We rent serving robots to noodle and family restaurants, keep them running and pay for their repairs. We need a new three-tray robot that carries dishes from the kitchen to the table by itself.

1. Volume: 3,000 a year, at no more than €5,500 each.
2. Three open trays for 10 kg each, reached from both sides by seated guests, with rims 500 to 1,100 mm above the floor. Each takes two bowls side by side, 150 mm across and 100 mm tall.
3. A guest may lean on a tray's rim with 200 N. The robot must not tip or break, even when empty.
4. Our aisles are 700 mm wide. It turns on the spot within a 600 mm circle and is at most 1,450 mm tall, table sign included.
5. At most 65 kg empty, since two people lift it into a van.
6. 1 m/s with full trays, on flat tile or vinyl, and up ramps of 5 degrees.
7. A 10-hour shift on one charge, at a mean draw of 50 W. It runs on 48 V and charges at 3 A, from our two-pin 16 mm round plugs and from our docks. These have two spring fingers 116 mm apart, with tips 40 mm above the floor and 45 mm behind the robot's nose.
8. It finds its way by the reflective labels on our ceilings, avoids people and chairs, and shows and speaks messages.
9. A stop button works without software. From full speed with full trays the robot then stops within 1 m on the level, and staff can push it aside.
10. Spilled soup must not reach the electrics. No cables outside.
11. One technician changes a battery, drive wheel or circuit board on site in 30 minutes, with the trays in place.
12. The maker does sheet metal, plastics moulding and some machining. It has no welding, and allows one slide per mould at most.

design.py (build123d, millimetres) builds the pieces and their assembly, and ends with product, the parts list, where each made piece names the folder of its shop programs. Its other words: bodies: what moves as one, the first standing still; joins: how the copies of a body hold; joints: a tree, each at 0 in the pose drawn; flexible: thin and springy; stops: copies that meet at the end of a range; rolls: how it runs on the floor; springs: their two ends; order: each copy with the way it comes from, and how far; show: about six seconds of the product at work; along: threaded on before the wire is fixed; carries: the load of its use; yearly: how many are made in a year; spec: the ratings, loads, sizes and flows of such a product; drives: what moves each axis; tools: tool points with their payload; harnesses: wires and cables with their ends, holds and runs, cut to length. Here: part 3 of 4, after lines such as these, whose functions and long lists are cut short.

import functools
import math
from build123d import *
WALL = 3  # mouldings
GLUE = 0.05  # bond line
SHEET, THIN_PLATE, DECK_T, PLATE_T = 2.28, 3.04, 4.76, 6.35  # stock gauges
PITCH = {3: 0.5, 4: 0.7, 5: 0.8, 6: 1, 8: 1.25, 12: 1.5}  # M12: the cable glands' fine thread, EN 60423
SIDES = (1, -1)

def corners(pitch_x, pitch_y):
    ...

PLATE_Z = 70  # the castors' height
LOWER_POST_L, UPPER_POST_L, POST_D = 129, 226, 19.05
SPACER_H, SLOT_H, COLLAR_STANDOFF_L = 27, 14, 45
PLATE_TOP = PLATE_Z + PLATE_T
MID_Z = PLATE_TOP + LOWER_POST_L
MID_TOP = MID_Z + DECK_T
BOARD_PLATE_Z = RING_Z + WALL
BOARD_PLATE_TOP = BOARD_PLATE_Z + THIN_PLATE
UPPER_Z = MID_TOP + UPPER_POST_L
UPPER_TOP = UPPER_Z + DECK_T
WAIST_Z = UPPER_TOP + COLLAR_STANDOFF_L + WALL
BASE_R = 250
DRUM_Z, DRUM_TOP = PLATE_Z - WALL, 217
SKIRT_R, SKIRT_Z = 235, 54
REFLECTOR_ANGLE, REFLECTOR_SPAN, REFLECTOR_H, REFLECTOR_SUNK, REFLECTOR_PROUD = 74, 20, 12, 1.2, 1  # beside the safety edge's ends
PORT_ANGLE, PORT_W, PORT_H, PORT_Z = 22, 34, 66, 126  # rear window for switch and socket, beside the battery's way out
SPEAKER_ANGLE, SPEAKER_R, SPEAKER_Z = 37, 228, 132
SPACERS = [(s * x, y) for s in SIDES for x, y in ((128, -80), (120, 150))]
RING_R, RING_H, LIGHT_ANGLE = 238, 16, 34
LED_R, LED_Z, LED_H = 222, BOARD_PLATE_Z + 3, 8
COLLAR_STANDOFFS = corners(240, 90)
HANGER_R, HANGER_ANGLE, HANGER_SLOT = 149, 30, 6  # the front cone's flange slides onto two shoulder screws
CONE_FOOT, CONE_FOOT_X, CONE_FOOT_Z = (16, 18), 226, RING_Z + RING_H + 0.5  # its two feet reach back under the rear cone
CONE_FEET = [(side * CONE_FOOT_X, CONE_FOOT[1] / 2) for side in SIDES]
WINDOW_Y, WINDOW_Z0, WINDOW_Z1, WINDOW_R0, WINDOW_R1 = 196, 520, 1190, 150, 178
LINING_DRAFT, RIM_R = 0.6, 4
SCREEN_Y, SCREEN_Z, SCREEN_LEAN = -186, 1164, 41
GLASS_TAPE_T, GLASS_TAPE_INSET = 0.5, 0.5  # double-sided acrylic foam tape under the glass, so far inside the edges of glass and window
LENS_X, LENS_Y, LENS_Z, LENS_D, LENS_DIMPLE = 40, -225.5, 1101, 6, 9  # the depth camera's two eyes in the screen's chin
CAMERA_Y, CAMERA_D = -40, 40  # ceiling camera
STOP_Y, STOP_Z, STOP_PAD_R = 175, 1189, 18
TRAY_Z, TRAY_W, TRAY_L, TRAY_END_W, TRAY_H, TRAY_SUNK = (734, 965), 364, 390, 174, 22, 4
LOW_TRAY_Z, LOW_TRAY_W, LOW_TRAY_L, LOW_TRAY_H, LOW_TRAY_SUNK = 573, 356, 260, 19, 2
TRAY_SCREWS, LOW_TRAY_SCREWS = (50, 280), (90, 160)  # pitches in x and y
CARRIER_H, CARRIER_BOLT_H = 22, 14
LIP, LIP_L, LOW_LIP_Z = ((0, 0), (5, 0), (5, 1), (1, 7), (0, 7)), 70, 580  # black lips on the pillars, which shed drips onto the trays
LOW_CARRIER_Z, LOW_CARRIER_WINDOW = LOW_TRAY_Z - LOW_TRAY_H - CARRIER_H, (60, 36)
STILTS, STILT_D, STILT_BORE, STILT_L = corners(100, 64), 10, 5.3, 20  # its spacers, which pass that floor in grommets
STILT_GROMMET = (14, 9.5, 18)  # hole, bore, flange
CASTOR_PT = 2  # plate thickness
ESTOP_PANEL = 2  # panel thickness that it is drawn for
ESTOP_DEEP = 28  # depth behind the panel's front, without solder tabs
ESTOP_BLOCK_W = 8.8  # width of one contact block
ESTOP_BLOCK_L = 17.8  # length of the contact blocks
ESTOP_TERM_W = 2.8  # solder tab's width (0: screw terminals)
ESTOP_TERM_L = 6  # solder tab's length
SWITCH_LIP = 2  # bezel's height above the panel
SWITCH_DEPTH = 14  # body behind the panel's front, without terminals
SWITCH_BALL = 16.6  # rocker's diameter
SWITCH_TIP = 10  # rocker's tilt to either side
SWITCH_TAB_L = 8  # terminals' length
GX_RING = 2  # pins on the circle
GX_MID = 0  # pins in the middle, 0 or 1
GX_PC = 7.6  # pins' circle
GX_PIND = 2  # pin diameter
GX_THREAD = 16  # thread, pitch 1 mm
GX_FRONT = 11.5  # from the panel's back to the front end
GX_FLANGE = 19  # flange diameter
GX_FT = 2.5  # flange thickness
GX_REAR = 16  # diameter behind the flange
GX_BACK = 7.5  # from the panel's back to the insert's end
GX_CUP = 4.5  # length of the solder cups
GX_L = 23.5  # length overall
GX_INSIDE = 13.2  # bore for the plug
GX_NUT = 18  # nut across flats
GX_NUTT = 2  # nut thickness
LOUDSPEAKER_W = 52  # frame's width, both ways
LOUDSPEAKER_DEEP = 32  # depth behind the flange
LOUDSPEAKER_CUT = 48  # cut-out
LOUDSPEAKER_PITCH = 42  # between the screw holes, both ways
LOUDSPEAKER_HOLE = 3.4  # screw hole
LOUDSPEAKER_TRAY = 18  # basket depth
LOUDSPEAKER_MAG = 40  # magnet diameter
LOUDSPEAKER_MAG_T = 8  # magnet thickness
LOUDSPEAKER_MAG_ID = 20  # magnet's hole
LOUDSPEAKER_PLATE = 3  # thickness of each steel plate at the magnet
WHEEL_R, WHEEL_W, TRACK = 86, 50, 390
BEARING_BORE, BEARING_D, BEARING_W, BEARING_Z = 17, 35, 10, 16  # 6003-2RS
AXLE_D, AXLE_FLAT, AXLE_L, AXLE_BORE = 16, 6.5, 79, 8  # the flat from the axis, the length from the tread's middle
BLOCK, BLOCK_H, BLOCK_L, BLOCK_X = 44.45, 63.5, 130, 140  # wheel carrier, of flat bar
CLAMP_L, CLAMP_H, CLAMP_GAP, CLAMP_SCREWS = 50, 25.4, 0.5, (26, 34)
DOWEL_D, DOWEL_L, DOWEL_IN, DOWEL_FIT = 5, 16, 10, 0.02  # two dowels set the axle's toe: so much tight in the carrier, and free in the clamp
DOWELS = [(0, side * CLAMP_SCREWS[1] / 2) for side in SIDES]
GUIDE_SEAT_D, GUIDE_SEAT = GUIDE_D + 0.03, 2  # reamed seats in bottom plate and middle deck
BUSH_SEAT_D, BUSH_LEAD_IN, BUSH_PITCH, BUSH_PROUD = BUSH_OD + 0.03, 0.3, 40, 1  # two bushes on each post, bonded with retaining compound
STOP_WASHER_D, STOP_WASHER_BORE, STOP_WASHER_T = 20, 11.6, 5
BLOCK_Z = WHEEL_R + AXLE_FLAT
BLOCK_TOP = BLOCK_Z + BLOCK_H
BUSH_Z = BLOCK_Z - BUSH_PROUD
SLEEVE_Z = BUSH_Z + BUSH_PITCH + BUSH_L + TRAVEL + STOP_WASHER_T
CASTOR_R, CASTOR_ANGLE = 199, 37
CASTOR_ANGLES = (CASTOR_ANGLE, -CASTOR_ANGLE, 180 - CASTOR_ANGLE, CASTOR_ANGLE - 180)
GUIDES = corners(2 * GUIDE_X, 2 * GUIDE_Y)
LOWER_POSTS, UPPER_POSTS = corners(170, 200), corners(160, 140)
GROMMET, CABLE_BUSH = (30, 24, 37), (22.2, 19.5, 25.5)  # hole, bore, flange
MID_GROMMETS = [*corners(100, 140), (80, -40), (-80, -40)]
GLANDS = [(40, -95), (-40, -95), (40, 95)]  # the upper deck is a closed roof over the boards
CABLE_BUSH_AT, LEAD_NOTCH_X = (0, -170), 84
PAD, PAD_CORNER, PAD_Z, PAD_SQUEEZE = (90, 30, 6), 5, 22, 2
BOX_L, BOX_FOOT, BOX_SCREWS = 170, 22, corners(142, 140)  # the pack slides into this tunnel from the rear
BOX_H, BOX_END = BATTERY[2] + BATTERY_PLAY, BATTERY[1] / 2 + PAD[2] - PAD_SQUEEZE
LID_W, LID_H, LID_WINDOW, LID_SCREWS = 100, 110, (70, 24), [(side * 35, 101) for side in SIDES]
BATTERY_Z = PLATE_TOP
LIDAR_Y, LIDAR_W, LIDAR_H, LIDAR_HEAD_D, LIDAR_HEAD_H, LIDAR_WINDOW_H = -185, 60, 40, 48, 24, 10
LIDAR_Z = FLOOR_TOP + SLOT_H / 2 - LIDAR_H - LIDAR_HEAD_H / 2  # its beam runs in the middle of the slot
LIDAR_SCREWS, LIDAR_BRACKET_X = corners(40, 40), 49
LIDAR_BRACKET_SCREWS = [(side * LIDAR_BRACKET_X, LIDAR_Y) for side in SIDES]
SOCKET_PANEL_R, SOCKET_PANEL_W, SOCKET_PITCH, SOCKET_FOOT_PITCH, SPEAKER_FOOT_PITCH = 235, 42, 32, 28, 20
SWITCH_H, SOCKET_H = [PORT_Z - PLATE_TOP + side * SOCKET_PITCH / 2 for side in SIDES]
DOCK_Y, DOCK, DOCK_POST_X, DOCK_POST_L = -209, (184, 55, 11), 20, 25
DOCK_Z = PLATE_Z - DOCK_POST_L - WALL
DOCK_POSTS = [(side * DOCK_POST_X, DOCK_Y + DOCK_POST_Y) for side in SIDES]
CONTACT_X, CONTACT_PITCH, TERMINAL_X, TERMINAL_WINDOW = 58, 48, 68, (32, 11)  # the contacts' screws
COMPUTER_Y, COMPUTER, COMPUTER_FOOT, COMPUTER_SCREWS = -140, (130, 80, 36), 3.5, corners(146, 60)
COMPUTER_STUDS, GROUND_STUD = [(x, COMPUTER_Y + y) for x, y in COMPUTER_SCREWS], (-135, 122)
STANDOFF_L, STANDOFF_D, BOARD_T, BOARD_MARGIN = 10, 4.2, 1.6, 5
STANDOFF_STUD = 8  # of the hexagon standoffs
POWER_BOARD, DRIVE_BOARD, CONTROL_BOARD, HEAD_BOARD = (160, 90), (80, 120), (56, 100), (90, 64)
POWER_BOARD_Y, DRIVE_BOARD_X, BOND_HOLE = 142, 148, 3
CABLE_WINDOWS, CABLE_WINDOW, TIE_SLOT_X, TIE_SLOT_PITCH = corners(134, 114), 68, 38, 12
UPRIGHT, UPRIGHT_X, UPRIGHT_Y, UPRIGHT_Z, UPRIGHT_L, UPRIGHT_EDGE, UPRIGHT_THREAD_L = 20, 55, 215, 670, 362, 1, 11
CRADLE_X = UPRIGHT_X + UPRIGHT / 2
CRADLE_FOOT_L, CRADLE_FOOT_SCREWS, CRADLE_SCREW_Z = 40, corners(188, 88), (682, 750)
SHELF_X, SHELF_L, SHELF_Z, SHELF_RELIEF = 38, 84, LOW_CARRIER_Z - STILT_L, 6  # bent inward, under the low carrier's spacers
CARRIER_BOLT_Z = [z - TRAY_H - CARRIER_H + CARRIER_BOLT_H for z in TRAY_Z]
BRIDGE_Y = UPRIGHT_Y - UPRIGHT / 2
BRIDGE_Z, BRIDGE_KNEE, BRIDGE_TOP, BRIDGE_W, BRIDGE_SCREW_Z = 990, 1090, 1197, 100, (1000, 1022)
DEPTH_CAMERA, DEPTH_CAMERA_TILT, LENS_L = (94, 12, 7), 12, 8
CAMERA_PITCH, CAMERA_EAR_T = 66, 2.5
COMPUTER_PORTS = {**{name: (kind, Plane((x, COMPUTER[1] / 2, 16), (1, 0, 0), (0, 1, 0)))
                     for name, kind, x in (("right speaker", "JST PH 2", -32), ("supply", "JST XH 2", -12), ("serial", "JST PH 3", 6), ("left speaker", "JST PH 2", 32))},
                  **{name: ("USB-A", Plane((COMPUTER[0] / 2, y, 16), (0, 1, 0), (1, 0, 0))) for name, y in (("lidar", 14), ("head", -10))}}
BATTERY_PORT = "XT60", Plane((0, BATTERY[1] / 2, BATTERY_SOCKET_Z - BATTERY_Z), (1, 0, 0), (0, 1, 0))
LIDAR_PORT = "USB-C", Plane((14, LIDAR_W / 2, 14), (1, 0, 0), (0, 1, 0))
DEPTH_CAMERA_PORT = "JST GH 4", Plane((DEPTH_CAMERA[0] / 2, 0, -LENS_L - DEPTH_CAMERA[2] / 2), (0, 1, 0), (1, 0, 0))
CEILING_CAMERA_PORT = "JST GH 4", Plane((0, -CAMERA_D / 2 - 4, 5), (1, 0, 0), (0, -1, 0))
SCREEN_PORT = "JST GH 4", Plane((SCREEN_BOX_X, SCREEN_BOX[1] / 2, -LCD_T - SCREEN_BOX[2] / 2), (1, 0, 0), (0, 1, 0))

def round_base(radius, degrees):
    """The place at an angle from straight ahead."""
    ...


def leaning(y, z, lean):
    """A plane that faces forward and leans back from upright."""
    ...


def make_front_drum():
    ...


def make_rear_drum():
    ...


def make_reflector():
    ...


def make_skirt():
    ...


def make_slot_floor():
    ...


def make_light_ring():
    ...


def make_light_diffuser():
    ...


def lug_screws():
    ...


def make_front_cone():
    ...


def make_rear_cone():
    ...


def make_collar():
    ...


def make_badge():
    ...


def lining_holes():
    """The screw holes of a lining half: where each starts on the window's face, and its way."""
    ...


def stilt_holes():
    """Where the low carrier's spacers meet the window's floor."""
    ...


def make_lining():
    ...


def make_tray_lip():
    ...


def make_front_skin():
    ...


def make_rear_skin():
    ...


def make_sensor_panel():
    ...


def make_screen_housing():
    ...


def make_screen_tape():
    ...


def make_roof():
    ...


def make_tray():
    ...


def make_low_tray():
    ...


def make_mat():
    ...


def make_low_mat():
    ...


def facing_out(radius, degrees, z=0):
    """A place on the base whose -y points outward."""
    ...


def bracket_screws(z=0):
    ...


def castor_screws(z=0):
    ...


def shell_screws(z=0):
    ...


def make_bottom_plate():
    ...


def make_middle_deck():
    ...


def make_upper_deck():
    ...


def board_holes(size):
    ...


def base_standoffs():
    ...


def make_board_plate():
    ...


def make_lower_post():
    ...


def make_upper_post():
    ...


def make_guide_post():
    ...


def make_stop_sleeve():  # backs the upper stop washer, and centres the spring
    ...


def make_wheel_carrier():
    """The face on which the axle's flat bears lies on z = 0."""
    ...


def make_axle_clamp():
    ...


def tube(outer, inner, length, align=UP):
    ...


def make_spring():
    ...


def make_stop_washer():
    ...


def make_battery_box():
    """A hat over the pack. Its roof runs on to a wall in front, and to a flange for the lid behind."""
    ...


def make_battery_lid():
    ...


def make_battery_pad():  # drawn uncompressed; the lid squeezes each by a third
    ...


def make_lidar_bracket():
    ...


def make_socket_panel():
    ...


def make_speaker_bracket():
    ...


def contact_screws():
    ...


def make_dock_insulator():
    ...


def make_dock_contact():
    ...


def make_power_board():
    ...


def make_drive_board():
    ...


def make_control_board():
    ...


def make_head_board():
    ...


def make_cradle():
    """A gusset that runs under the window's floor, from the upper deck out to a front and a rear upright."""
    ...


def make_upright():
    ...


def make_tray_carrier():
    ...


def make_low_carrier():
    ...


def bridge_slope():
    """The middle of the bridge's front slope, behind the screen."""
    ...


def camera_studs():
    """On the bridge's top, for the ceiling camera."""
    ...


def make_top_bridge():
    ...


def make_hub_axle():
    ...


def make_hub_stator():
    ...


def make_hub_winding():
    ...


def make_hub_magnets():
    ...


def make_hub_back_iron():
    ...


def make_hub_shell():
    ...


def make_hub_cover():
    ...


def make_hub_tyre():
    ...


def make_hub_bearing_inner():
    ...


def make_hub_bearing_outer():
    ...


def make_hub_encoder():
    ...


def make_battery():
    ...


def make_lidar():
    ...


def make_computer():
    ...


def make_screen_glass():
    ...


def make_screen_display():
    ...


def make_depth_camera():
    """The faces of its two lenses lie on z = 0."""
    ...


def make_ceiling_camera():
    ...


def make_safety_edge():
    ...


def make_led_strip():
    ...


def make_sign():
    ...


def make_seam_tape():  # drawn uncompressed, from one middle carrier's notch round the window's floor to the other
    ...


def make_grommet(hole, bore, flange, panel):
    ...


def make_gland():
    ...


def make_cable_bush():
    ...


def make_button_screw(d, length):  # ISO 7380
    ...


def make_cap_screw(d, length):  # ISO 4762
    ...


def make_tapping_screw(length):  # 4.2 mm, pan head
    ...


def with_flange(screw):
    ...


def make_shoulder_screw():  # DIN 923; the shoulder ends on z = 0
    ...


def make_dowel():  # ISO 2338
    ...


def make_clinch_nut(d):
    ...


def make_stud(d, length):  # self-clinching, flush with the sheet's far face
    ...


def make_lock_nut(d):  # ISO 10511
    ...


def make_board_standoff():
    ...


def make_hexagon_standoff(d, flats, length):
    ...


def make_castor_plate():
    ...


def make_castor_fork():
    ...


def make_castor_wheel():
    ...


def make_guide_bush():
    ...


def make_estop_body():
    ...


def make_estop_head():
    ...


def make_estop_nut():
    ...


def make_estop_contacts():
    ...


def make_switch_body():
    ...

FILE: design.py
def make_switch_rocker():
    r, up = SWITCH_BALL / 2, SWITCH_LIP - 0.2
    with BuildPart() as rocker:
        with Locations(Location((0, 0, 0), (SWITCH_TIP, 0, 0))):
            Sphere(r)  # a ball cut to a rocker, so that it tips in its seat without a gap
            with Locations((0, 0, -r / 2)):
                Box(2 * r, 2 * r, r, align=(Align.CENTER, Align.CENTER, Align.MAX), mode=Mode.SUBTRACT)
            for side, align in ((1, Align.MIN), (-1, Align.MAX)):
                with Locations(Location((0, 0, up), (side * SWITCH_TIP, 0, 0))):
                    Box(3 * r, 3 * r, 2 * r, align=(Align.CENTER, align, Align.MIN), mode=Mode.SUBTRACT)
            with Locations(Location((0, 0, up), (SWITCH_TIP, 0, 0))):
                with Locations((0, r / 2, 0)):
                    Box(r / 12, r / 3, 0.4, mode=Mode.SUBTRACT)  # I
            with Locations(Location((0, 0, up), (-SWITCH_TIP, 0, 0))):
                with Locations((0, -r / 2, 0)):
                    Torus(r / 6, r / 24, mode=Mode.SUBTRACT)  # O
    return rocker.part


def make_gx_shell():
    with BuildPart() as shell:
        with BuildSketch(Plane.XY.offset(-GX_BACK)):
            Circle(GX_REAR / 2)
        extrude(amount=GX_BACK)
        with BuildSketch(Plane.XY.offset(-GX_FT)):
            Circle(GX_FLANGE / 2)
        extrude(amount=GX_FT)
        with BuildSketch():
            Circle(GX_THREAD / 2)
        extrude(amount=GX_FRONT)
        chamfer(shell.faces().sort_by(Axis.Z)[-1].edges(), 0.4)
        Cylinder(GX_INSIDE / 2, 3 * GX_L, mode=Mode.SUBTRACT)
        with Locations((0, GX_INSIDE / 2, 0)):  # the slot for the plug's key
            Box(2.2, 1.2, GX_FRONT + 1, align=(Align.CENTER, Align.CENTER, Align.MIN), mode=Mode.SUBTRACT)
    return shell.part


def make_gx_insert():
    with BuildPart() as insert:
        with Locations((0, 0, -GX_BACK)):
            Cylinder(GX_INSIDE / 2 - 0.03, GX_BACK + 1, align=(Align.CENTER, Align.CENTER, Align.MIN))
        with PolarLocations(GX_PC / 2, GX_RING, start_angle=90 + 180 / GX_RING):
            Cylinder(GX_PIND / 2 + 0.03, 3 * GX_L, mode=Mode.SUBTRACT)
        if GX_MID:
            Cylinder(GX_PIND / 2 + 0.03, 3 * GX_L, mode=Mode.SUBTRACT)
    return insert.part


def make_gx_pins():
    with BuildPart() as pins:
        with BuildSketch(Plane.XY.offset(-GX_BACK - GX_CUP)) as ends:
            with PolarLocations(GX_PC / 2, GX_RING, start_angle=90 + 180 / GX_RING):
                Circle(GX_PIND / 2)
            if GX_MID:
                Circle(GX_PIND / 2)
        extrude(amount=GX_L - 2)
        chamfer(pins.faces().group_by(Axis.Z)[-1].edges(), 0.2 * GX_PIND)
        with BuildSketch(Plane.XY.offset(-GX_BACK - GX_CUP)):  # hollow ends for the solder
            with PolarLocations(GX_PC / 2, GX_RING, start_angle=90 + 180 / GX_RING):
                Circle(0.32 * GX_PIND)
            if GX_MID:
                Circle(0.32 * GX_PIND)
        extrude(amount=GX_CUP - 0.5, mode=Mode.SUBTRACT)
    return pins.part


def make_gx_nut():
    with BuildPart() as nut:
        with BuildSketch(Plane.XY.offset(2)):
            RegularPolygon(GX_NUT / 2, 6, major_radius=False)
            Circle(GX_THREAD / 2 + 0.04, mode=Mode.SUBTRACT)
        extrude(amount=GX_NUTT)
    return nut.part


def make_loudspeaker_frame():
    a, b = LOUDSPEAKER_CUT / 2 - 1.5, min(LOUDSPEAKER_MAG / 2 + 3, LOUDSPEAKER_CUT / 2 - 2)
    with BuildPart() as frame:
        with BuildSketch(Plane.XZ):  # 0.8 mm sheet, pressed to a bowl
            with BuildLine():
                Polyline((0, -LOUDSPEAKER_TRAY), (b, -LOUDSPEAKER_TRAY), (a + 0.9, 0), (a + 0.9, 0.8), (a, 0.8), (b - 0.9, -LOUDSPEAKER_TRAY + 0.8), (0, -LOUDSPEAKER_TRAY + 0.8), close=True)
            make_face()
        revolve(axis=Axis.Z)
        with PolarLocations((a + b) / 2, 4):
            with Locations((0, 0, -LOUDSPEAKER_TRAY * 0.48)):
                Box(12, LOUDSPEAKER_CUT * 0.42, LOUDSPEAKER_TRAY * 0.5, mode=Mode.SUBTRACT)  # windows behind the cone
        with BuildSketch():
            with BuildSketch(mode=Mode.PRIVATE) as rounds:
                Circle(LOUDSPEAKER_W / 2)
                with GridLocations(LOUDSPEAKER_PITCH, LOUDSPEAKER_PITCH, 2, 2):
                    Circle(LOUDSPEAKER_HOLE)
            make_hull(rounds.sketch.edges())
            Circle(a, mode=Mode.SUBTRACT)
            with GridLocations(LOUDSPEAKER_PITCH, LOUDSPEAKER_PITCH, 2, 2):
                Circle(LOUDSPEAKER_HOLE / 2, mode=Mode.SUBTRACT)
        extrude(amount=0.8)
        with Locations((0, 0, -LOUDSPEAKER_TRAY), (0, 0, -LOUDSPEAKER_TRAY - LOUDSPEAKER_PLATE - LOUDSPEAKER_MAG_T)):
            Cylinder(LOUDSPEAKER_MAG / 2 - 1, LOUDSPEAKER_PLATE, align=(Align.CENTER, Align.CENTER, Align.MAX))
        with Locations((0, 0, -LOUDSPEAKER_TRAY)):
            Cylinder(LOUDSPEAKER_MAG_ID / 2 - 2, LOUDSPEAKER_DEEP - LOUDSPEAKER_TRAY, align=(Align.CENTER, Align.CENTER, Align.MAX))  # the pole
    return frame.part


def make_loudspeaker_magnet():
    with BuildPart() as magnet:
        with Locations((0, 0, -LOUDSPEAKER_TRAY - LOUDSPEAKER_PLATE)):
            Cylinder(LOUDSPEAKER_MAG / 2, LOUDSPEAKER_MAG_T, align=(Align.CENTER, Align.CENTER, Align.MAX))
            Cylinder(LOUDSPEAKER_MAG_ID / 2, LOUDSPEAKER_MAG_T, align=(Align.CENTER, Align.CENTER, Align.MAX), mode=Mode.SUBTRACT)
        chamfer(magnet.edges().filter_by(GeomType.CIRCLE), 0.5)
    return magnet.part


def make_loudspeaker_cone():
    a, c, low, roll = LOUDSPEAKER_CUT / 2 - 1.5, LOUDSPEAKER_MAG_ID / 2 - 1.4, -LOUDSPEAKER_TRAY + 2.5, 0.08 * LOUDSPEAKER_W
    with BuildPart() as cone:
        with BuildSketch(Plane.XZ):  # edge, half-round roll, cone and dust cap: one curve drawn twice, 0.4 mm apart
            with BuildLine():
                for z in (0.8, 1.2):
                    Line((a + 1.5, z), (a - 0.5, z))
                    ThreePointArc((a - 0.5, z), (a - 0.5 - roll / 2, z + 0.35 * roll), (a - 0.5 - roll, z))
                    Line((a - 0.5 - roll, z), (c, low + z))
                    ThreePointArc((c, low + z), (c / 2, low + z + 0.26 * c), (0, low + z + 0.35 * c))
                Line((a + 1.5, 0.8), (a + 1.5, 1.2))
                Line((0, low + 0.35 * c + 0.8), (0, low + 0.35 * c + 1.2))
            make_face()
        revolve(axis=Axis.Z)
        with BuildSketch(Plane.XY.offset(0.8)):  # the card ring that holds the edge down
            Circle(LOUDSPEAKER_W / 2 - 0.5)
            Circle(a + 0.5, mode=Mode.SUBTRACT)
            with GridLocations(LOUDSPEAKER_PITCH, LOUDSPEAKER_PITCH, 2, 2):
                Circle(LOUDSPEAKER_HOLE, mode=Mode.SUBTRACT)
        extrude(amount=1.2)
    return cone.part


def make_loudspeaker_terminals():
    inner = LOUDSPEAKER_MAG / 2 - 0.9
    long = min(LOUDSPEAKER_CUT / 2 - 0.8, LOUDSPEAKER_MAG / 2 + 8) - inner  # so that the tags pass the cut-out
    with BuildPart() as terminals:
        with Locations((0, -inner, -LOUDSPEAKER_TRAY)):
            Box(10, 2.8, 1, align=(Align.CENTER, Align.MAX, Align.MAX))  # fibre board under the bowl's floor
        with Locations((-3, -inner, -LOUDSPEAKER_TRAY - 1), (3, -inner, -LOUDSPEAKER_TRAY - 1)):
            Box(2.4, long, 0.5, align=(Align.CENTER, Align.MAX, Align.MAX))
    return terminals.part


# ================================================================ assembly
def placed(piece, places):
    return [place * piece for place in places]


def at_level(points, z):
    return [Pos(x, y, z) for x, y in points]


def from_below(places):
    return [place * Rot(180, 0, 0) for place in places]


def raised(places, by):
    return [place * Pos(0, 0, by) for place in places]


def pointing(at, way):
    return Plane(at, z_dir=way).location


def side_screws(x, y, heights):
    """Screws along x at the four corners of the tower, heads outward."""
    return [pointing((sx * x, sy * y, z), (sx, 0, 0)) for sx in SIDES for z in heights for sy in SIDES]


def lip_places():
    """On the front pillar, each on one lining: over both upper trays, and on the curve ahead of the low one."""
    x, centre = LIP_L / 2 + GLUE, Vector(0, WINDOW_R0 - WINDOW_Y, WINDOW_Z0 + WINDOW_R0)
    dip = math.degrees(math.asin((centre.Z - LOW_LIP_Z) / WINDOW_R0))
    seats = [*[Pos(0, -WINDOW_Y, z) for z in TRAY_Z], Location(centre, (dip, 0, 0)) * Pos(0, -WINDOW_R0, -LIP[-1][1] / 2)]
    return [seat * Rot(0, 0, -side * LINING_DRAFT) * Plane.YZ.offset(side * x).location for side in SIDES for seat in seats]


HERE, ABOUT = Location(), Rot(0, 0, 180)
HUBS = [Plane((side * TRACK / 2, 0, WHEEL_R), (0, 0, 1), (side, 0, 0)).location for side in SIDES]
BEARINGS = [hub * Pos(0, 0, side * BEARING_Z) for hub in HUBS for side in SIDES]
BLOCKS = [turn * Pos(BLOCK_X, 0, BLOCK_Z) for turn in (HERE, ABOUT)]
FORKS = [Location((*round_base(CASTOR_R, a), PLATE_Z), (0, 0, -90)) for a in CASTOR_ANGLES]
SPEAKER_BRACKETS = [facing_out(SPEAKER_R, 180 - side * SPEAKER_ANGLE, PLATE_TOP) for side in SIDES]
SPEAKERS = [place * Location((0, 0, SPEAKER_Z - PLATE_TOP), (90, 0, 0)) for place in SPEAKER_BRACKETS]
SOCKET_PANEL = facing_out(SOCKET_PANEL_R, 180 + PORT_ANGLE, PLATE_TOP)
SWITCH = SOCKET_PANEL * Location((0, 0, SWITCH_H), (90, 0, 0))
SOCKET = SOCKET_PANEL * Location((0, SHEET, SOCKET_H), (90, 0, 0))
LIDAR = Pos(0, LIDAR_Y, LIDAR_Z)
LID = Plane((0, BOX_END, PLATE_TOP), (-1, 0, 0), (0, 1, 0)).location
BOARD_Z = BOARD_PLATE_Z + STANDOFF_L
COMPUTER_AT, CEILING_CAMERA_AT = Pos(0, COMPUTER_Y, BOARD_PLATE_TOP), Pos(0, CAMERA_Y, BRIDGE_TOP)
SCREEN = leaning(SCREEN_Y, SCREEN_Z, SCREEN_LEAN).location
GLASS_AT = SCREEN * Pos(0, 0, GLASS_TAPE_T)
HEAD_BOARD_AT = bridge_slope().offset(STANDOFF_L - SHEET).location
DEPTH_CAMERA_AT = leaning(LENS_Y, LENS_Z, -DEPTH_CAMERA_TILT).location
LENSES = [DEPTH_CAMERA_AT * Pos(side * LENS_X, 0) for side in SIDES]
STOP = Pos(0, STOP_Y, STOP_Z)
LINING_SCREWS = [turn * pointing(at, -Vector(way)) for turn in (HERE, ABOUT) for at, way in lining_holes()]
TRAY_SEATS = [*[(z - TRAY_H, TRAY_SCREWS) for z in TRAY_Z], (LOW_TRAY_Z - LOW_TRAY_H, LOW_TRAY_SCREWS)]
TRAY_NUTS = [Pos(x, y, z - CARRIER_H) for z, pitches in TRAY_SEATS for x, y in corners(*pitches)]
SPEAKER_HOLES = [place * Pos(x, y) for place in SPEAKERS for x, y in corners(LOUDSPEAKER_PITCH, LOUDSPEAKER_PITCH)]

# Fasteners: the standard part, and where each copy sits with its z toward the tool.
FASTENERS = {
    "Castor screw": ("ISO7380 M6x8", from_below(castor_screws(PLATE_Z - CASTOR_PT))),
    "Post screw": ("ISO7380 M8x20", from_below(at_level(LOWER_POSTS, PLATE_Z) + at_level(UPPER_POSTS, MID_Z)) + at_level(LOWER_POSTS, MID_TOP) + at_level(UPPER_POSTS, UPPER_TOP)),
    "Guide screw": ("ISO4762 M6x16", from_below(at_level(GUIDES, PLATE_Z)) + at_level(GUIDES, MID_TOP)),
    "Clamp screw": ("ISO4762 M6x40", from_below([block * Pos(x, y, -CLAMP_GAP - CLAMP_H) for block in BLOCKS for x, y in corners(*CLAMP_SCREWS)])),  # tightened to 5 N m
    "Battery screw": ("ISO7380 M5x8", at_level(BOX_SCREWS, PLATE_TOP + SHEET) + [LID * Pos(x, y, SHEET) for x, y in LID_SCREWS]),
    "Battery nut": ("CLINCH M5", from_below([LID * Pos(x, y, -SHEET) for x, y in LID_SCREWS])),
    "Bracket screw": ("ISO7380 M4x8", bracket_screws(PLATE_TOP + SHEET) + from_below(at_level(LIDAR_BRACKET_SCREWS, MID_Z - SHEET))),
    "Speaker screw": ("ISO7380 M3x6", raised(SPEAKER_HOLES, 0.8)),
    "Speaker nut": ("CLINCH M3", from_below(raised(SPEAKER_HOLES, -SHEET))),
    "Lidar screw": ("ISO7380 M3x8", from_below([LIDAR * Pos(x, y, -SHEET) for x, y in LIDAR_SCREWS])),
    "Dock screw": ("ISO7380 M5x10", from_below(at_level(DOCK_POSTS, DOCK_Z))),
    "Contact screw": ("ISO7380 M4x8", [Pos(x, DOCK_Y, DOCK_Z + WALL) for x, _ in contact_screws()]),
    "Terminal screw": ("ISO7380 M4x6", [Pos(side * TERMINAL_X, DOCK_Y, DOCK_Z) for side in SIDES]),
    "Spacer screw": ("ISO4762 M4x40", at_level(SPACERS, BOARD_PLATE_TOP)),
    "Plate stud": ("STUD M4x12", at_level([*COMPUTER_STUDS, GROUND_STUD], BOARD_PLATE_Z)),
    "Plate nut": ("ISO10511 M4", [*at_level(COMPUTER_STUDS, BOARD_PLATE_TOP + COMPUTER_FOOT), Pos(*GROUND_STUD, BOARD_PLATE_TOP)]),
    "Board standoff": ("STANDOFF M3x10", at_level(base_standoffs(), BOARD_PLATE_Z) + [HEAD_BOARD_AT * Pos(x, y, -STANDOFF_L) for x, y in board_holes(HEAD_BOARD)]),
    "Board screw": ("ISO7380 M3x6", at_level(base_standoffs(), BOARD_Z + BOARD_T) + [HEAD_BOARD_AT * Pos(x, y, BOARD_T) for x, y in board_holes(HEAD_BOARD)]),
    "Cone hanger": ("DIN923 M4x3", from_below([facing_out(HANGER_R, side * HANGER_ANGLE, UPPER_Z) for side in SIDES])),
    "Cone foot screw": ("TAPPING 4.2x13", at_level(CONE_FEET, CONE_FOOT_Z + WALL)),
    "Cone screw": ("ISO7380 M4x8", [ABOUT * place for place in lug_screws()]),
    "Collar screw": ("ISO7380 M4x10", at_level(COLLAR_STANDOFFS, WAIST_Z)),
    "Tower screw": ("ISO4762 M6x16", at_level(CRADLE_FOOT_SCREWS, UPPER_TOP + DECK_T)),
    "Tower nut": ("CLINCH M6", from_below(at_level(CRADLE_FOOT_SCREWS, UPPER_Z))),
    "Cradle screw": ("ISO4762 M5x16", side_screws(CRADLE_X + DECK_T, UPRIGHT_Y, CRADLE_SCREW_Z)),
    "Low carrier screw": ("ISO7380 M5x30", at_level(STILTS, LOW_CARRIER_Z + SHEET)),
    "Middle carrier screw": ("ISO4762 M5x30", side_screws(CRADLE_X + DECK_T, UPRIGHT_Y, CARRIER_BOLT_Z[:1])),
    "Top carrier screw": ("ISO4762 M5x25", side_screws(CRADLE_X, UPRIGHT_Y, CARRIER_BOLT_Z[1:])),
    "Clinch nut": ("CLINCH M5", from_below([place for z in CARRIER_BOLT_Z for place in side_screws(CRADLE_X - UPRIGHT - SHEET, UPRIGHT_Y, [z])])),
    "Bridge screw": ("ISO7380 M4x10", [pointing((sx * UPRIGHT_X, sy * (BRIDGE_Y - SHEET), z), (0, -sy, 0)) for sy in SIDES for sx in SIDES for z in BRIDGE_SCREW_Z]),
    "Camera stud": ("STUD M3x10", raised(camera_studs(), -SHEET)),
    "Camera nut": ("ISO10511 M3", raised(camera_studs(), CAMERA_EAR_T)),
    "Lining screw": ("ISO7380-2 M4x16", [place for place in LINING_SCREWS if abs(place.position.X) < CRADLE_X]),
    "Skin screw": ("DIN968 4.2x13", [place for place in LINING_SCREWS if abs(place.position.X) > CRADLE_X]),
    "Tray screw": ("ISO7380 M4x8", raised(TRAY_NUTS, SHEET + WALL)),
    "Tray nut": ("CLINCH M4", from_below(TRAY_NUTS)),
    "Drum screw": ("ISO7380 M4x12", from_below(shell_screws(DRUM_Z - WALL))),
}


def fasteners(name):
    standard, places = FASTENERS[name]
    kind, size = standard.split()
    d, _, length = size.lstrip("M").partition("x")
    makers = {"ISO7380": lambda: make_button_screw(int(d), int(length)), "ISO4762": lambda: make_cap_screw(int(d), int(length)),
              "TAPPING": lambda: make_tapping_screw(int(length)), "STANDOFF": make_board_standoff, "CLINCH": lambda: make_clinch_nut(int(d)),
              "STUD": lambda: make_stud(int(d), int(length)), "ISO10511": lambda: make_lock_nut(int(d)), "DIN923": make_shoulder_screw,
              "ISO7380-2": lambda: with_flange(make_button_screw(int(d), int(length))), "DIN968": lambda: with_flange(make_tapping_screw(int(length)))}
    return placed(makers[kind](), places)


if __name__ == "__main__":
    assembly = Compound(children=[
        Pos(0, 0, PLATE_Z) * make_bottom_plate(),  # Bottom plate-1
        Pos(0, 0, MID_Z) * make_middle_deck(),  # Middle deck-1
        Pos(0, 0, UPPER_Z) * make_upper_deck(),  # Upper deck-1
        Pos(0, 0, BOARD_PLATE_Z) * make_board_plate(),  # Board plate-1
        *placed(make_lower_post(), at_level(LOWER_POSTS, PLATE_TOP)),  # Lower post
        *placed(make_upper_post(), at_level(UPPER_POSTS, MID_TOP)),  # Upper post
        *placed(make_grommet(*GROMMET, DECK_T), at_level(MID_GROMMETS, MID_Z)),  # Grommet

        *placed(make_gland(), at_level(GLANDS, UPPER_TOP)),  # Gland
        Pos(*CABLE_BUSH_AT, PLATE_Z) * make_cable_bush(),  # Cable bush-1

        *placed(make_guide_post(), at_level(GUIDES, PLATE_TOP - GUIDE_SEAT)),  # Guide post
        *placed(make_stop_washer(), at_level(GUIDES, PLATE_TOP) + at_level(GUIDES, SLEEVE_Z - STOP_WASHER_T)),  # Stop washer
        *placed(make_stop_sleeve(), at_level(GUIDES, SLEEVE_Z)),  # Stop sleeve
        *placed(make_spring(), at_level(GUIDES, BLOCK_TOP)),  # Spring
        *placed(make_wheel_carrier(), from_below(BLOCKS)),  # Wheel carrier
        *placed(make_guide_bush(), at_level(GUIDES, BUSH_Z) + at_level(GUIDES, BUSH_Z + BUSH_PITCH)),  # Guide bush
        *placed(make_dowel(), [block * Pos(x, y, DOWEL_IN - DOWEL_L) for block in BLOCKS for x, y in DOWELS]),  # Clamp dowel
        *placed(make_axle_clamp(), [block * Pos(0, 0, -CLAMP_GAP) for block in BLOCKS]),  # Axle clamp
        *placed(make_hub_axle(), HUBS),  # Hub axle
        *placed(make_hub_stator(), HUBS),  # Hub stator
        *placed(make_hub_winding(), HUBS),  # Hub winding
        *placed(make_hub_encoder(), HUBS),  # Hub encoder
        *placed(make_hub_bearing_inner(), BEARINGS),  # Hub bearing inner
        *placed(make_hub_bearing_outer(), BEARINGS),  # Hub bearing outer
        *placed(make_hub_magnets(), HUBS),  # Hub magnets
        *placed(make_hub_back_iron(), HUBS),  # Hub back iron
        *placed(make_hub_shell(), HUBS),  # Hub shell
        *placed(make_hub_cover(), HUBS),  # Hub cover
        *placed(make_hub_tyre(), HUBS),  # Hub tyre
        *placed(make_castor_plate(), [facing_out(CASTOR_R, a, PLATE_Z) for a in CASTOR_ANGLES]),  # Castor plate
        *placed(make_castor_fork(), FORKS),  # Castor fork
        *placed(make_castor_wheel(), FORKS),  # Castor wheel

        Pos(0, 0, PLATE_TOP) * make_battery_box(),  # Battery box-1
        LID * make_battery_lid(),  # Battery lid-1
        *placed(make_battery_pad(), [turn * LID * Pos(0, PAD_Z, -PAD[2]) for turn in (ABOUT, HERE)]),  # Battery pad
        Pos(0, 0, BATTERY_Z) * make_battery(),  # Battery-1
        *placed(make_hexagon_standoff(5, 8, DOCK_POST_L), [Location((x, y, PLATE_Z), (180, 0, 90)) for x, y in DOCK_POSTS]),  # Dock standoff
        Pos(0, DOCK_Y, DOCK_Z) * make_dock_insulator(),  # Dock insulator-1
        *placed(make_dock_contact(), [Location((0, DOCK_Y, DOCK_Z - PLATE_T / 2), (0, turn, 0)) for turn in (0, 180)]),  # Dock contact
        SOCKET_PANEL * make_socket_panel(),  # Socket panel-1
        SWITCH * make_switch_body(),  # Main switch-1
        SWITCH * make_switch_rocker(),  # Main switch rocker-1
        SOCKET * make_gx_shell(),  # Charge socket-1
        SOCKET * make_gx_insert(),  # Charge socket insert-1
        SOCKET * make_gx_pins(),  # Charge socket pins-1
        SOCKET * Pos(0, 0, SHEET - 2) * make_gx_nut(),  # Charge socket nut-1
        *placed(make_speaker_bracket(), SPEAKER_BRACKETS),  # Speaker bracket
        *placed(make_loudspeaker_frame(), SPEAKERS),  # Speaker frame
        *placed(make_loudspeaker_magnet(), SPEAKERS),  # Speaker magnet
        *placed(make_loudspeaker_cone(), SPEAKERS),  # Speaker cone
        *placed(make_loudspeaker_terminals(), SPEAKERS),  # Speaker terminals
        Pos(0, LIDAR_Y, MID_Z - SHEET) * make_lidar_bracket(),  # Lidar bracket-1
        LIDAR * make_lidar(),  # Lidar-1
        COMPUTER_AT * make_computer(),  # Computer-1
        Pos(0, POWER_BOARD_Y, BOARD_Z) * make_power_board(),  # Power board-1
        Pos(0, 0, BOARD_Z) * make_control_board(),  # Control board-1
        *placed(make_drive_board(), [Pos(side * DRIVE_BOARD_X, 0, BOARD_Z) for side in SIDES]),  # Drive board

        HERE * make_front_drum(),  # Front drum-1
        ABOUT * make_rear_drum(),  # Rear drum-1
        *placed(make_reflector(), [Rot(0, 0, side * REFLECTOR_ANGLE) for side in SIDES]),  # Reflector
        *placed(make_skirt(), [HERE, ABOUT]),  # Skirt
        HERE * make_safety_edge(),  # Safety edge-1
        HERE * make_slot_floor(),  # Slot floor-1
        HERE * make_light_ring(),  # Light ring-1
        HERE * make_light_diffuser(),  # Light diffuser-1
        HERE * make_led_strip(),  # LED strip-1
        HERE * make_front_cone(),  # Front cone-1
        ABOUT * make_rear_cone(),  # Rear cone-1
        HERE * make_badge(),  # Badge-1
        *placed(make_hexagon_standoff(4, 7, COLLAR_STANDOFF_L), at_level(COLLAR_STANDOFFS, UPPER_TOP)),  # Collar standoff
        HERE * make_collar(),  # Collar-1

        *placed(make_cradle(), [HERE, ABOUT]),  # Cradle
        *placed(make_upright(), [turn * Pos(side * UPRIGHT_X, -UPRIGHT_Y, UPRIGHT_Z) for turn in (HERE, ABOUT) for side in SIDES]),  # Upright
        *placed(make_tray_carrier(), [Pos(0, 0, z - TRAY_H) for z in TRAY_Z]),  # Tray carrier
        Pos(0, 0, LOW_TRAY_Z - LOW_TRAY_H) * make_low_carrier(),  # Low carrier-1
        *placed(tube(STILT_D, STILT_BORE, STILT_L), at_level(STILTS, SHELF_Z)),  # Low carrier spacer
        HERE * make_top_bridge(),  # Top bridge-1
        HEAD_BOARD_AT * make_head_board(),  # Head board-1
        DEPTH_CAMERA_AT * make_depth_camera(),  # Depth camera-1
        CEILING_CAMERA_AT * make_ceiling_camera(),  # Ceiling camera-1

        HERE * make_front_skin(),  # Front skin-1
        ABOUT * make_rear_skin(),  # Rear skin-1
        HERE * make_sensor_panel(),  # Sensor panel-1
        *placed(make_lining(), [HERE, ABOUT]),  # Lining
        HERE * make_seam_tape(),  # Seam tape-1
        *placed(make_grommet(*STILT_GROMMET, WALL), [Pos(x, y, z - WALL) for x, y, z in stilt_holes()]),  # Floor grommet
        *placed(make_tray_lip(), [turn * place for turn in (HERE, ABOUT) for place in lip_places()]),  # Tray lip
        HERE * make_roof(),  # Roof-1
        SCREEN * make_screen_housing(),  # Screen housing-1
        SCREEN * make_screen_tape(),  # Screen tape-1
        GLASS_AT * make_screen_glass(),  # Screen glass-1
        GLASS_AT * make_screen_display(),  # Screen display-1
        HERE * make_sign(),  # Sign-1
        STOP * make_estop_body(),  # Stop button body-1
        STOP * make_estop_head(),  # Stop button head-1
        STOP * Pos(0, 0, ESTOP_PANEL - WALL) * make_estop_nut(),  # Stop button nut-1
        STOP * make_estop_contacts(),  # Stop button contacts-1
        *placed(make_tray(), [Pos(0, 0, z - TRAY_H) for z in TRAY_Z]),  # Tray
        Pos(0, 0, LOW_TRAY_Z - LOW_TRAY_H) * make_low_tray(),  # Low tray-1
        *placed(make_mat(), [Pos(0, 0, z - TRAY_SUNK) for z in TRAY_Z]),  # Mat
        Pos(0, 0, LOW_TRAY_Z - LOW_TRAY_SUNK) * make_low_mat(),  # Low mat-1

        *fasteners("Castor screw"),  # Castor screw
        *fasteners("Post screw"),  # Post screw
        *fasteners("Guide screw"),  # Guide screw
        *fasteners("Clamp screw"),  # Clamp screw
        *fasteners("Battery screw"),  # Battery screw
        *fasteners("Battery nut"),  # Battery nut
        *fasteners("Bracket screw"),  # Bracket screw
        *fasteners("Speaker screw"),  # Speaker screw
        *fasteners("Speaker nut"),  # Speaker nut
        *fasteners("Lidar screw"),  # Lidar screw
        *fasteners("Dock screw"),  # Dock screw
        *fasteners("Contact screw"),  # Contact screw
        *fasteners("Terminal screw"),  # Terminal screw
        *fasteners("Spacer screw"),  # Spacer screw
        *fasteners("Plate stud"),  # Plate stud
        *fasteners("Plate nut"),  # Plate nut
        *fasteners("Board standoff"),  # Board standoff
        *fasteners("Board screw"),  # Board screw
        *fasteners("Cone hanger"),  # Cone hanger
        *fasteners("Cone foot screw"),  # Cone foot screw
        *fasteners("Cone screw"),  # Cone screw
        *fasteners("Collar screw"),  # Collar screw
        *fasteners("Tower screw"),  # Tower screw
        *fasteners("Tower nut"),  # Tower nut
        *fasteners("Cradle screw"),  # Cradle screw
        *fasteners("Low carrier screw"),  # Low carrier screw
        *fasteners("Middle carrier screw"),  # Middle carrier screw
        *fasteners("Top carrier screw"),  # Top carrier screw
        *fasteners("Clinch nut"),  # Clinch nut
        *fasteners("Bridge screw"),  # Bridge screw
        *fasteners("Camera stud"),  # Camera stud
        *fasteners("Camera nut"),  # Camera nut
        *fasteners("Lining screw"),  # Lining screw
        *fasteners("Skin screw"),  # Skin screw
        *fasteners("Tray screw"),  # Tray screw
        *fasteners("Tray nut"),  # Tray nut
        *fasteners("Drum screw"),  # Drum screw
    ])


# ================================================================ wiring
BELOW, ABOVE, FRONT, REAR, ACROSS = (0, 0, -1), (0, 0, 1), (0, -1, 0), (0, 1, 0), (1, 0, 0)
HANDS = {1: "left", 2: "right"}  # as the robot drives


def xyz(vector):
    return [round(v, 4) + 0.0 for v in vector]


def point(place, local=(0, 0, 0)):
    return xyz((place * Pos(*local)).position)


def along(place, local=(0, 0, 1)):
    return xyz((place * Pos(*local)).position - place.position)


def plug(board, reference, number=1, **more):
    return {"board": f"{board} board-{number}", "ref": reference, **more}


def end(on, by, place, at=(0, 0, 0), out=ABOVE, row=ACROSS, **more):
    """A plug or terminal on a unit, given in the frame of a place."""
    return {"on": on, "by": by, "at": point(place, at), "out": along(place, out), "row": along(place, row), **more}


def port(on, place, socket, **more):
    return end(on, socket[0], place * socket[1].location, **more)


def ring_under(screw, number, d, out):
    return end(f"{screw}-{number}", f"ring M{d}", FASTENERS[screw][1][number - 1], out=out, row=ABOVE)


def computer(name, **more):
    return port("Computer-1", COMPUTER_AT, COMPUTER_PORTS[name], **more)


def post_tie(post, number, z, toward, bundle):
    """A cable tie that holds a bundle along one side of a post."""
    x, y = {"Lower post": LOWER_POSTS, "Upper post": UPPER_POSTS}[post][number - 1]
    return {"tie": f"{post}-{number}", "at": xyz(Vector(x, y, z) + Vector(toward).normalized() * (POST_D + bundle) / 2), "along": ABOVE}


def plate_tie(side, bridge, bundle):
    return {"tie": "Board plate-1", "at": [side * (TIE_SLOT_X + (bridge - 0.5) * TIE_SLOT_PITCH), 0, BOARD_PLATE_TOP + bundle / 2], "along": REAR}


def taped(on, at, way):
    return {"by": "tape", "on": on, "at": xyz(at), "along": way}


def wires(a, b, size, *cores, first=1):
    """Cores as (net, colour, amps), pin for pin; at b they start on pin first."""
    return [[net, f"{a}.{k + 1}", f"{b}.{k + first}", f"{size} {colour}", amps] for k, (net, colour, amps) in enumerate(cores)]


def usb(a, b, amps):
    return [{"kind": "USB cable", "d": 3.2, "from": a, "to": b, "amps": amps}]


def lead(name, a, b, via, holds=None, after="Spacer screw-1", cover=None, **what):
    """A harness with two ends, a and b."""
    run = ["a", *via, "b"]
    return {"name": name, "after": after, "ends": {"a": a, "b": b}, "holds": holds or {}, "runs": [{"via": run, "cover": cover} if cover else run], **what}


def drive_harnesses(k):
    s, hand = SIDES[k - 1], HANDS[k].capitalize()
    phases = [(net, colour, 5.6) for net, colour in zip("UVW", ("yellow", "green", "blue"))]
    encoder = [("+5V", "red", 0.05), ("GND", "black", 0.05), ("ENC_A", "white", 0.01), ("ENC_B", "grey", 0.01), ("ENC_Z", "brown", 0.01),
               ("HALL_U", "orange", 0.01), ("HALL_V", "pink", 0.01), ("HALL_W", "violet", 0.01)]
    cores = [(net, f"{colour} {size} mm2", amps) for group, size in ((phases, 1), (encoder, 0.14)) for net, colour, amps in group]
    return [
        {"name": f"{hand} motor", "after": "Spacer screw-1",
         "ends": {"hub": end(f"Hub axle-{k}", "lead", HUBS[k - 1], (0, 0, -AXLE_L), BELOW), "strip": {"by": "strip", "at": [s * 118, -52, 316], "along": [s, 0, 0]},
                  "phases": plug("Drive", "J2", k), "encoder": plug("Drive", "J3", k)},
         "holds": {"tie": post_tie("Upper post", 2 * k, 268, REAR, 6.5)},
         "runs": [["hub", 255, [s * 80, 8, 100], [s * 70, 22, 135], [s * 76, -22, 175], [s * 80, -40, 208], "tie", 70, "strip"],
                  ["strip", 135, [s * 146, -84, 304], [s * 148 - 4.6, -96, 272], "phases"], ["strip", (85, 70)[k - 1], "encoder"]],
         "cables": [{"kind": "3x1 + 8x0.14 flex cable", "d": 6.5, "from": "hub", "to": "strip",
                     "cores": [[net, str(pin), str(pin), colour, amps] for pin, (net, colour, amps) in enumerate(cores, 1)]}],
         "wires": wires("phases", "strip", "1 mm2 flex", *phases) + wires("encoder", "strip", "0.14 mm2 flex", *encoder, first=4)},
        lead(f"{hand} drive supply", plug("Power", f"J{k + 1}"), plug("Drive", "J1", k), [120, [s * 88, 140, 290], "tape", 130, [s * 138, 40, 290]],
             {"tape": taped("Board plate-1", (s * 120, 92, BOARD_PLATE_TOP + 3), REAR)}, cover="twisted",
             wires=wires("a", "b", "AWG16 silicone", ("GND", "black", 4.5), ("VM", "red", 4.5))),
        lead(f"{hand} drive bus", plug("Control", f"J{k + 1}"), plug("Drive", "J4", k), ([125, [40, 22, 280], [100, 28, 280]], [95, [-36, 20, 276], "tape", 135, [-118, 20, 280], [-165, 32, 284]])[k - 1],
             {"tape": taped("Board plate-1", (-86, 14, BOARD_PLATE_TOP + 1.6), ACROSS)} if s < 0 else {}, cover="twisted",
             wires=wires("a", "b", "AWG26", ("CANH", "yellow", 0.05), ("CANL", "green", 0.05), ("GND", "black", 0.16), ("ENABLE", "orange", 0.01), ("+12V>12V_IN", "red", 0.16))),
        lead(f"{hand} speaker", end(f"Speaker terminals-{k}", "solder", SPEAKERS[k - 1], (0, -22.6, -LOUDSPEAKER_TRAY - 1.5), BELOW, pitch=6),
             computer(f"{HANDS[k]} speaker", keyed="red housing"),
             [110, "low", 135, [s * 56, 66, 195], [s * 56, 66, 222], "high", 80, "plate", 110],
             {"low": post_tie("Lower post", 2 * k - 1, 150, (-s, 0), 2.4), "high": post_tie("Upper post", 2 * k - 1, 258, (-s, -1), 2.4), "plate": plate_tie(s, 2, 2.4)},
             cover="twisted", wires=wires("a", "b", "AWG26", ("SPK+", "red", 0.6), ("SPK-", "black", 0.6))),
    ]


def pillar_ties(gland, upright, sx, sy, bundle):
    """A gland in the upper deck, a tie on the inner side of a cradle's arm, three on an upright, and tape on the bridge."""
    at, closed = (sx * (UPRIGHT_X - (UPRIGHT + bundle) / 2), sy * UPRIGHT_Y), {"after": "Bridge screw-1"}
    return {"gland": {"by": f"Gland-{gland}", "at": [*GLANDS[gland - 1], UPPER_TOP + 10], "along": ABOVE},
            "arm": {"tie": f"Cradle-{SIDES.index(sx) + 1}", "at": [sx * (CRADLE_X - bundle / 2), sy * 205, 634], "along": (0, sy, 4), **closed},
            "bridge": {**taped("Top bridge-1", (sx * 42, sy * (BRIDGE_Y + bundle / 2), 1072), ABOVE), **closed},
            **{name: {"tie": f"Upright-{upright}", "at": [*at, z], "along": ABOVE, **closed} for name, z in (("low", 770), ("middle", 875), ("high", 984))}}


def up_the_pillar(sx, sy):
    """From a post's tie through the upper deck, under the window's floor and past the ends of both tray carriers."""
    floor = [[sx * x, sy * y, z] for x, y, z in ((40, 112, 492), (44, 170, 535))]
    dodges = [[sx * 22, sy * UPRIGHT_Y, z - 8] for z in CARRIER_BOLT_Z]
    return ["post", 102, "gland", 220, *floor, "arm", 158, dodges[0], "low", 106, "middle", 125, dodges[1], "high", 89, "bridge"]


def on_head_board(*points):
    return [point(HEAD_BOARD_AT, p) for p in points]


EDGE_PLUG, EDGE_CORES = (0, -196, SKIRT_Z + 4), (("EDGE", "brown", 0.01), ("GND", "white", 0.01))

# Rails: 48 V from the battery, through its own fuse (20 A) and F1 (15 A); VM, 48 V, 9 A, through relay K1 to both drives; 12 V, 3 A, and 5 V, 1 A (F5),
#   from the power board behind F2, the main switch and a 2.2 ohm inrush resistor; 12 V, 1 A (F6), which keeps the drives' logic alive while VM is off; 5 V, 3 A, from the head board.
#   A 3 A charger or dock feeds the battery through diodes and F3 (5 A). Ground meets the frame at a stud of its own, by "Frame bond".
# VM is precharged through a PTC at the control board's call; that closes K1 once VM has risen. Above 57 V a chopper on the power board burns the braking energy.
# Hub motors (5.6 A, 14.5 A peak), their encoders and Hall sensors: Drive board J2 and J3, by "Left motor" and "Right motor". In service they brake at 1 m/s2, and at 0.6 m/s2 down a ramp.
# Stop button: Power board J6, by "Stop". One contact drops K1. The other takes ENABLE away, which shuts the gate drivers and the precharge,
#   and lets each drive's brake relay fall. No firmware takes part, and the encoders go on counting.
# Brake relays: fallen, as they are whenever power fails, they load the windings with 1.5 ohms a phase. The laden robot stops from 1 m/s in about 0.7 m,
#   and can still be pushed by hand. It has no holding brake.
# Safety edge: Control board J5, by "Safety edge". LED strip: Control board J6, by "Light". The inertial unit is on the control board.
# Lidar and speakers: the computer, by "Lidar" and "Left/Right speaker". Screen and cameras: Head board J3 to J5.
HARNESSES = [
    lead("Battery", port("Battery-1", Pos(0, 0, BATTERY_Z), BATTERY_PORT), plug("Power", "J1"),
         [145, [25, 158, 132], [72, 132, 135], "low", 145, [60, 100, 190], [46, 74, 208], "high", 80, [56, 96, 298]],
         {"low": post_tie("Lower post", 1, 162, REAR, 8.2), "high": post_tie("Upper post", 1, 262, (-3, 1), 8.2)}, cover="braid",
         wires=wires("a", "b", "AWG14 silicone", ("GND", "black", 10), ("PACK", "red", 10))),
    *drive_harnesses(1), *drive_harnesses(2),
    {"name": "Rear panel", "after": "Spacer screw-1",
     "ends": {"board": plug("Power", "J4"), "switch": end("Main switch-1", "spade 4.8", SWITCH, (0, 0, -SWITCH_DEPTH - SWITCH_TAB_L), BELOW, REAR, pitch=7),
              "socket": end("Charge socket pins-1", "solder", SOCKET, (0, 0, -GX_BACK - GX_CUP), BELOW, pitch=GX_PC)},
     "holds": {"tie": post_tie("Upper post", 3, 262, (3, 1), 5.6), "fork": post_tie("Lower post", 3, 165, REAR, 5.6)},
     "runs": [["switch", 100, "fork"], ["socket", 125, "fork"], ["fork", 140, [-60, 100, 190], [-46, 74, 208], "tie", 80, [-56, 94, 292], "board"]],
     "wires": wires("switch", "board", "AWG18 silicone", ("TO_SWITCH", "red", 0.7), ("SWITCHED", "orange", 0.7))
     + wires("socket", "board", "AWG18 silicone", ("CHARGER", "brown", 3), ("GND", "black", 3), first=3)},
    {"name": "Dock", "after": "Spacer screw-1",
     "ends": {"board": plug("Power", "J5"), "plus": ring_under("Terminal screw", 1, 4, (-1, 0, 0)), "minus": ring_under("Terminal screw", 2, 4, ACROSS)},
     "holds": {"fork": {"at": [-3, CABLE_BUSH_AT[1], DRUM_Z - 4], "along": ABOVE}, "low": post_tie("Lower post", 4, 140, ACROSS, 4.6),
               "high": post_tie("Upper post", 4, 256, (2, 1), 4.6), "plate": plate_tie(-1, 3, 4.6), "rear": post_tie("Upper post", 3, 262, (-1, 0), 4.6)},
     "runs": [["plus", 88, [34, DOCK_Y + 10, 57], "fork"], ["minus", 83, [-34, DOCK_Y + 10, 57], "fork"],
              ["fork", 150, [-20, -160, 105], "low", 140, [-54, -68, 195], [-54, -68, 222], "high", 80, "plate", 85, "rear", 95, [-88, 92, 296], "board"]],
     "wires": [["DOCK", "plus.1", "board.1", "AWG18 silicone red", 3], ["GND", "minus.1", "board.2", "AWG18 silicone black", 3]]},
    lead("Frame bond", plug("Power", "J10", out=ABOVE), ring_under("Plate nut", 5, 4, ACROSS), [80, [-88, 128, 274]], wires=wires("a", "b", "AWG14 silicone", ("GND", "black", 0.01))),
    lead("Safety edge", {"by": "JST SM 2", "at": EDGE_PLUG, "out": REAR, "row": ABOVE, "mates": "Safety edge tail.b"}, plug("Control", "J5"),
         [125, [4, -170, 73], [-10, -166, 100], "tape", 95, "low", 150, [-47, -76, 195], [-47, -76, 222], "high", 100, [-42, -50, 284]],
         {"tape": taped("Bottom plate-1", (-62, -150, PLATE_TOP + 1.2), ACROSS), "low": post_tie("Lower post", 4, 150, FRONT, 2.4),
          "high": post_tie("Upper post", 4, 256, (2, -1), 2.4)}, cover="twisted", wires=wires("a", "b", "AWG26", *EDGE_CORES)),
    lead("Safety edge tail", end("Safety edge-1", "lead", HERE, (0, -SKIRT_R, EDGE_PLUG[2]), REAR), {"by": "JST SM 2", "at": EDGE_PLUG, "out": FRONT, "row": ABOVE, "mates": "Safety edge.a"},
         [28], after="@bumper", wires=wires("a", "b", "AWG26", *EDGE_CORES)),
    lead("Control link", plug("Power", "J9"), plug("Control", "J1"), [95, [2, 75, 285]],
         wires=wires("a", "b", "AWG26", ("5V_OUT>+5V", "red", 0.4), ("GND", "black", 0.72), ("RELAY", "blue", 0.01), ("ENABLE", "orange", 0.01), ("BAT_SENSE", "white", 0.01),
                     ("CHG_SENSE", "grey", 0.01), ("PRECHARGE", "green", 0.01), ("VM_SENSE", "violet", 0.01), ("12V_OUT>+12V", "yellow", 0.32))),
    lead("Computer supply", plug("Power", "J8"), computer("supply"), [140, [-20, 80, 284], "plate", 115, [-32, -58, 262]], {"plate": plate_tie(-1, 1, 3.2)}, cover="twisted",
         wires=wires("a", "b", "AWG22", ("+12V", "yellow", 1), ("GND", "black", 1))),
    lead("Computer link", plug("Control", "J4"), computer("serial"), [75, [2, -60, 278]],
         wires=wires("a", "b", "AWG26", ("TX", "green", 0.01), ("RX", "white", 0.01), ("GND", "black", 0.01))),
    lead("Light", plug("Control", "J6", keyed="blue housing"), end("LED strip-1", "solder", facing_out(LED_R + 0.3, LIGHT_ANGLE, LED_Z + LED_H / 2), out=ACROSS, row=ABOVE, pitch=4),
         [150, [55, -20, 278], [98, -30, 256], "tape", 120], {"tape": taped("Board plate-1", (108, -78, BOARD_PLATE_TOP + 1.2), REAR)}, cover="twisted",
         wires=wires("a", "b", "AWG26", ("+5V", "red", 0.3), ("LIGHT", "blue", 0.3))),
    lead("Lidar", port("Lidar-1", LIDAR, LIDAR_PORT), computer("lidar"), [150, [30, -90, 184], [50, -72, 208], "tie", 145, [95, -96, 296], [125, -116, 280]],
         {"tie": post_tie("Upper post", 2, 262, (-1, -1), 3.2)}, cables=usb("a", "b", 0.4)),
    # These three are threaded through their glands with bare contacts, which are then pushed into the housings.
    lead("Head supply", plug("Power", "J7"), plug("Head", "J1", after="Bridge screw-1", fitted_in_place=True),
         [255, [-34, 70, 325], *up_the_pillar(-1, -1), 155, *on_head_board((-88, -40, 4), (-78, 8, 5))],
         {"post": post_tie("Upper post", 4, 360, ACROSS, 3.8), **pillar_ties(2, 2, -1, -1, 3.8)}, after="@top deck", cover="sleeve",
         wires=wires("a", "b", "AWG22", ("+12V", "yellow", 0.8), ("GND", "black", 0.8))),
    lead("Head data", computer("head"), plug("Head", "J2", after="Bridge screw-1", fitted_in_place=True),
         [175, [125, -140, 285], *up_the_pillar(1, -1), 200, *on_head_board((20, -56, 2), (-60, -52, 4), (-76, -28, 4))],
         {"post": post_tie("Upper post", 2, 364, FRONT, 3.8), **pillar_ties(1, 1, 1, -1, 3.8)}, after="@top deck", cover="sleeve", cables=usb("a", "b", 0.02)),
    lead("Stop", plug("Power", "J6", fitted_in_place=True), end("Stop button contacts-1", "spade 2.8", STOP, (0, 0, -ESTOP_DEEP - ESTOP_TERM_L), BELOW, pins={
        str(pin): point(STOP, (x, y, -ESTOP_DEEP - ESTOP_TERM_L)) for pin, (x, y) in enumerate(corners(ESTOP_BLOCK_W, ESTOP_BLOCK_L - 1.6 * ESTOP_TERM_W), 1)}),
         [130, *up_the_pillar(1, 1), 110],
         {"post": post_tie("Upper post", 1, 360, (-1, 1), 4.6), **pillar_ties(3, 4, 1, 1, 4.6)}, after="@top deck", cover="sleeve",
         wires=wires("a", "b", "AWG22", ("STOP_12V", "red", 0.04), ("COIL", "orange", 0.04), ("STOP_5V", "blue", 0.01), ("ENABLE", "white", 0.01))),
    lead("Depth camera", plug("Head", "J3"), port("Depth camera-1", DEPTH_CAMERA_AT, DEPTH_CAMERA_PORT), [150, *on_head_board((92, -40, -4))],
         after="Bridge screw-1", cables=usb("a", "b", 0.4)),
    lead("Ceiling camera", plug("Head", "J5"), port("Ceiling camera-1", CEILING_CAMERA_AT, CEILING_CAMERA_PORT), [160, *on_head_board((72, 34, 4), (40, 62, 2))],
         after="Camera nut-1", cables=usb("a", "b", 0.4)),
    lead("Screen", plug("Head", "J4"), port("Screen display-1", GLASS_AT, SCREEN_PORT), [130, *on_head_board((84, 10, 2), (80, 44, 10))], after="Bridge screw-1", cables=usb("a", "b", 0.8)),
]


# ================================================================ product
def made(name, material, finish):
    return {name: {"folder": name.lower().replace(" ", "_"), "material": material, "finish": finish}}


def unit(bought, parts):
    """The pieces of one bought unit, each as (material, finish, grams, further words)."""
    return {name: {"bought": bought, "material": material, "finish": finish, "grams": grams, **dict(*more)} for name, (material, finish, grams, *more) in parts.items()}


def thread(male, d, z0, z1, at=(0, 0), pitch=None):
    return {"male": male, "d": d, "pitch": pitch or PITCH[d], "from": [*at, z0], "to": [*at, z1]}


def standoff_threads(d, length):
    return {"threads": [thread(True, d, -1.5 * PITCH[d], -STANDOFF_STUD), thread(False, d, length, length - 2 * d)]}


def copies(name, numbers):
    return [f"{name}-{n}" for n in (range(1, numbers + 1) if isinstance(numbers, int) else numbers)]


def put(names, way=(0, 0, 1), travel=60):
    return {"put": [names] if isinstance(names, str) else names, "from": xyz(way), "travel": travel}


def group(name, first, *steps):
    return {"group": name, "steps": [{"put": [first]}, *steps]}


def fasten(name, numbers=None, back=False):
    """The steps that drive these fasteners, one for each direction."""
    standard, places = FASTENERS[name]
    ways = {}
    for n in numbers or range(1, len(places) + 1):
        ways.setdefault(tuple(along(places[n - 1], (0, 0, -1 if back else 1))), []).append(f"{name}-{n}")
    return [put(names, way, int(standard.partition("x")[2] or 0) + 3) for way, names in ways.items()]


def through_window(steps, clear=25, side=1):
    """The same steps for pieces that come in from the side, between the pillars."""
    return [{"put": step["put"], "path": [[clear * v for v in step["from"]], [side * 2 * BASE_R, 0, 0]]} for step in steps]


def four(k):
    return range(4 * k - 3, 4 * k + 1)


def pair(k):
    return 2 * k - 1, 2 * k


def hub_fixed(k):
    return [f"Hub {part}-{k}" for part in ("axle", "stator", "winding", "encoder")] + copies("Hub bearing inner", pair(k))


def hub_turning(k):
    return [f"Hub {part}-{k}" for part in ("shell", "back iron", "magnets", "cover", "tyre")] + copies("Hub bearing outer", pair(k))


def hub_motor(k):
    return [put(hub_fixed(k) + hub_turning(k), BELOW, 200), put(f"Axle clamp-{k}", BELOW, 120), *fasten("Clamp screw", four(k))]
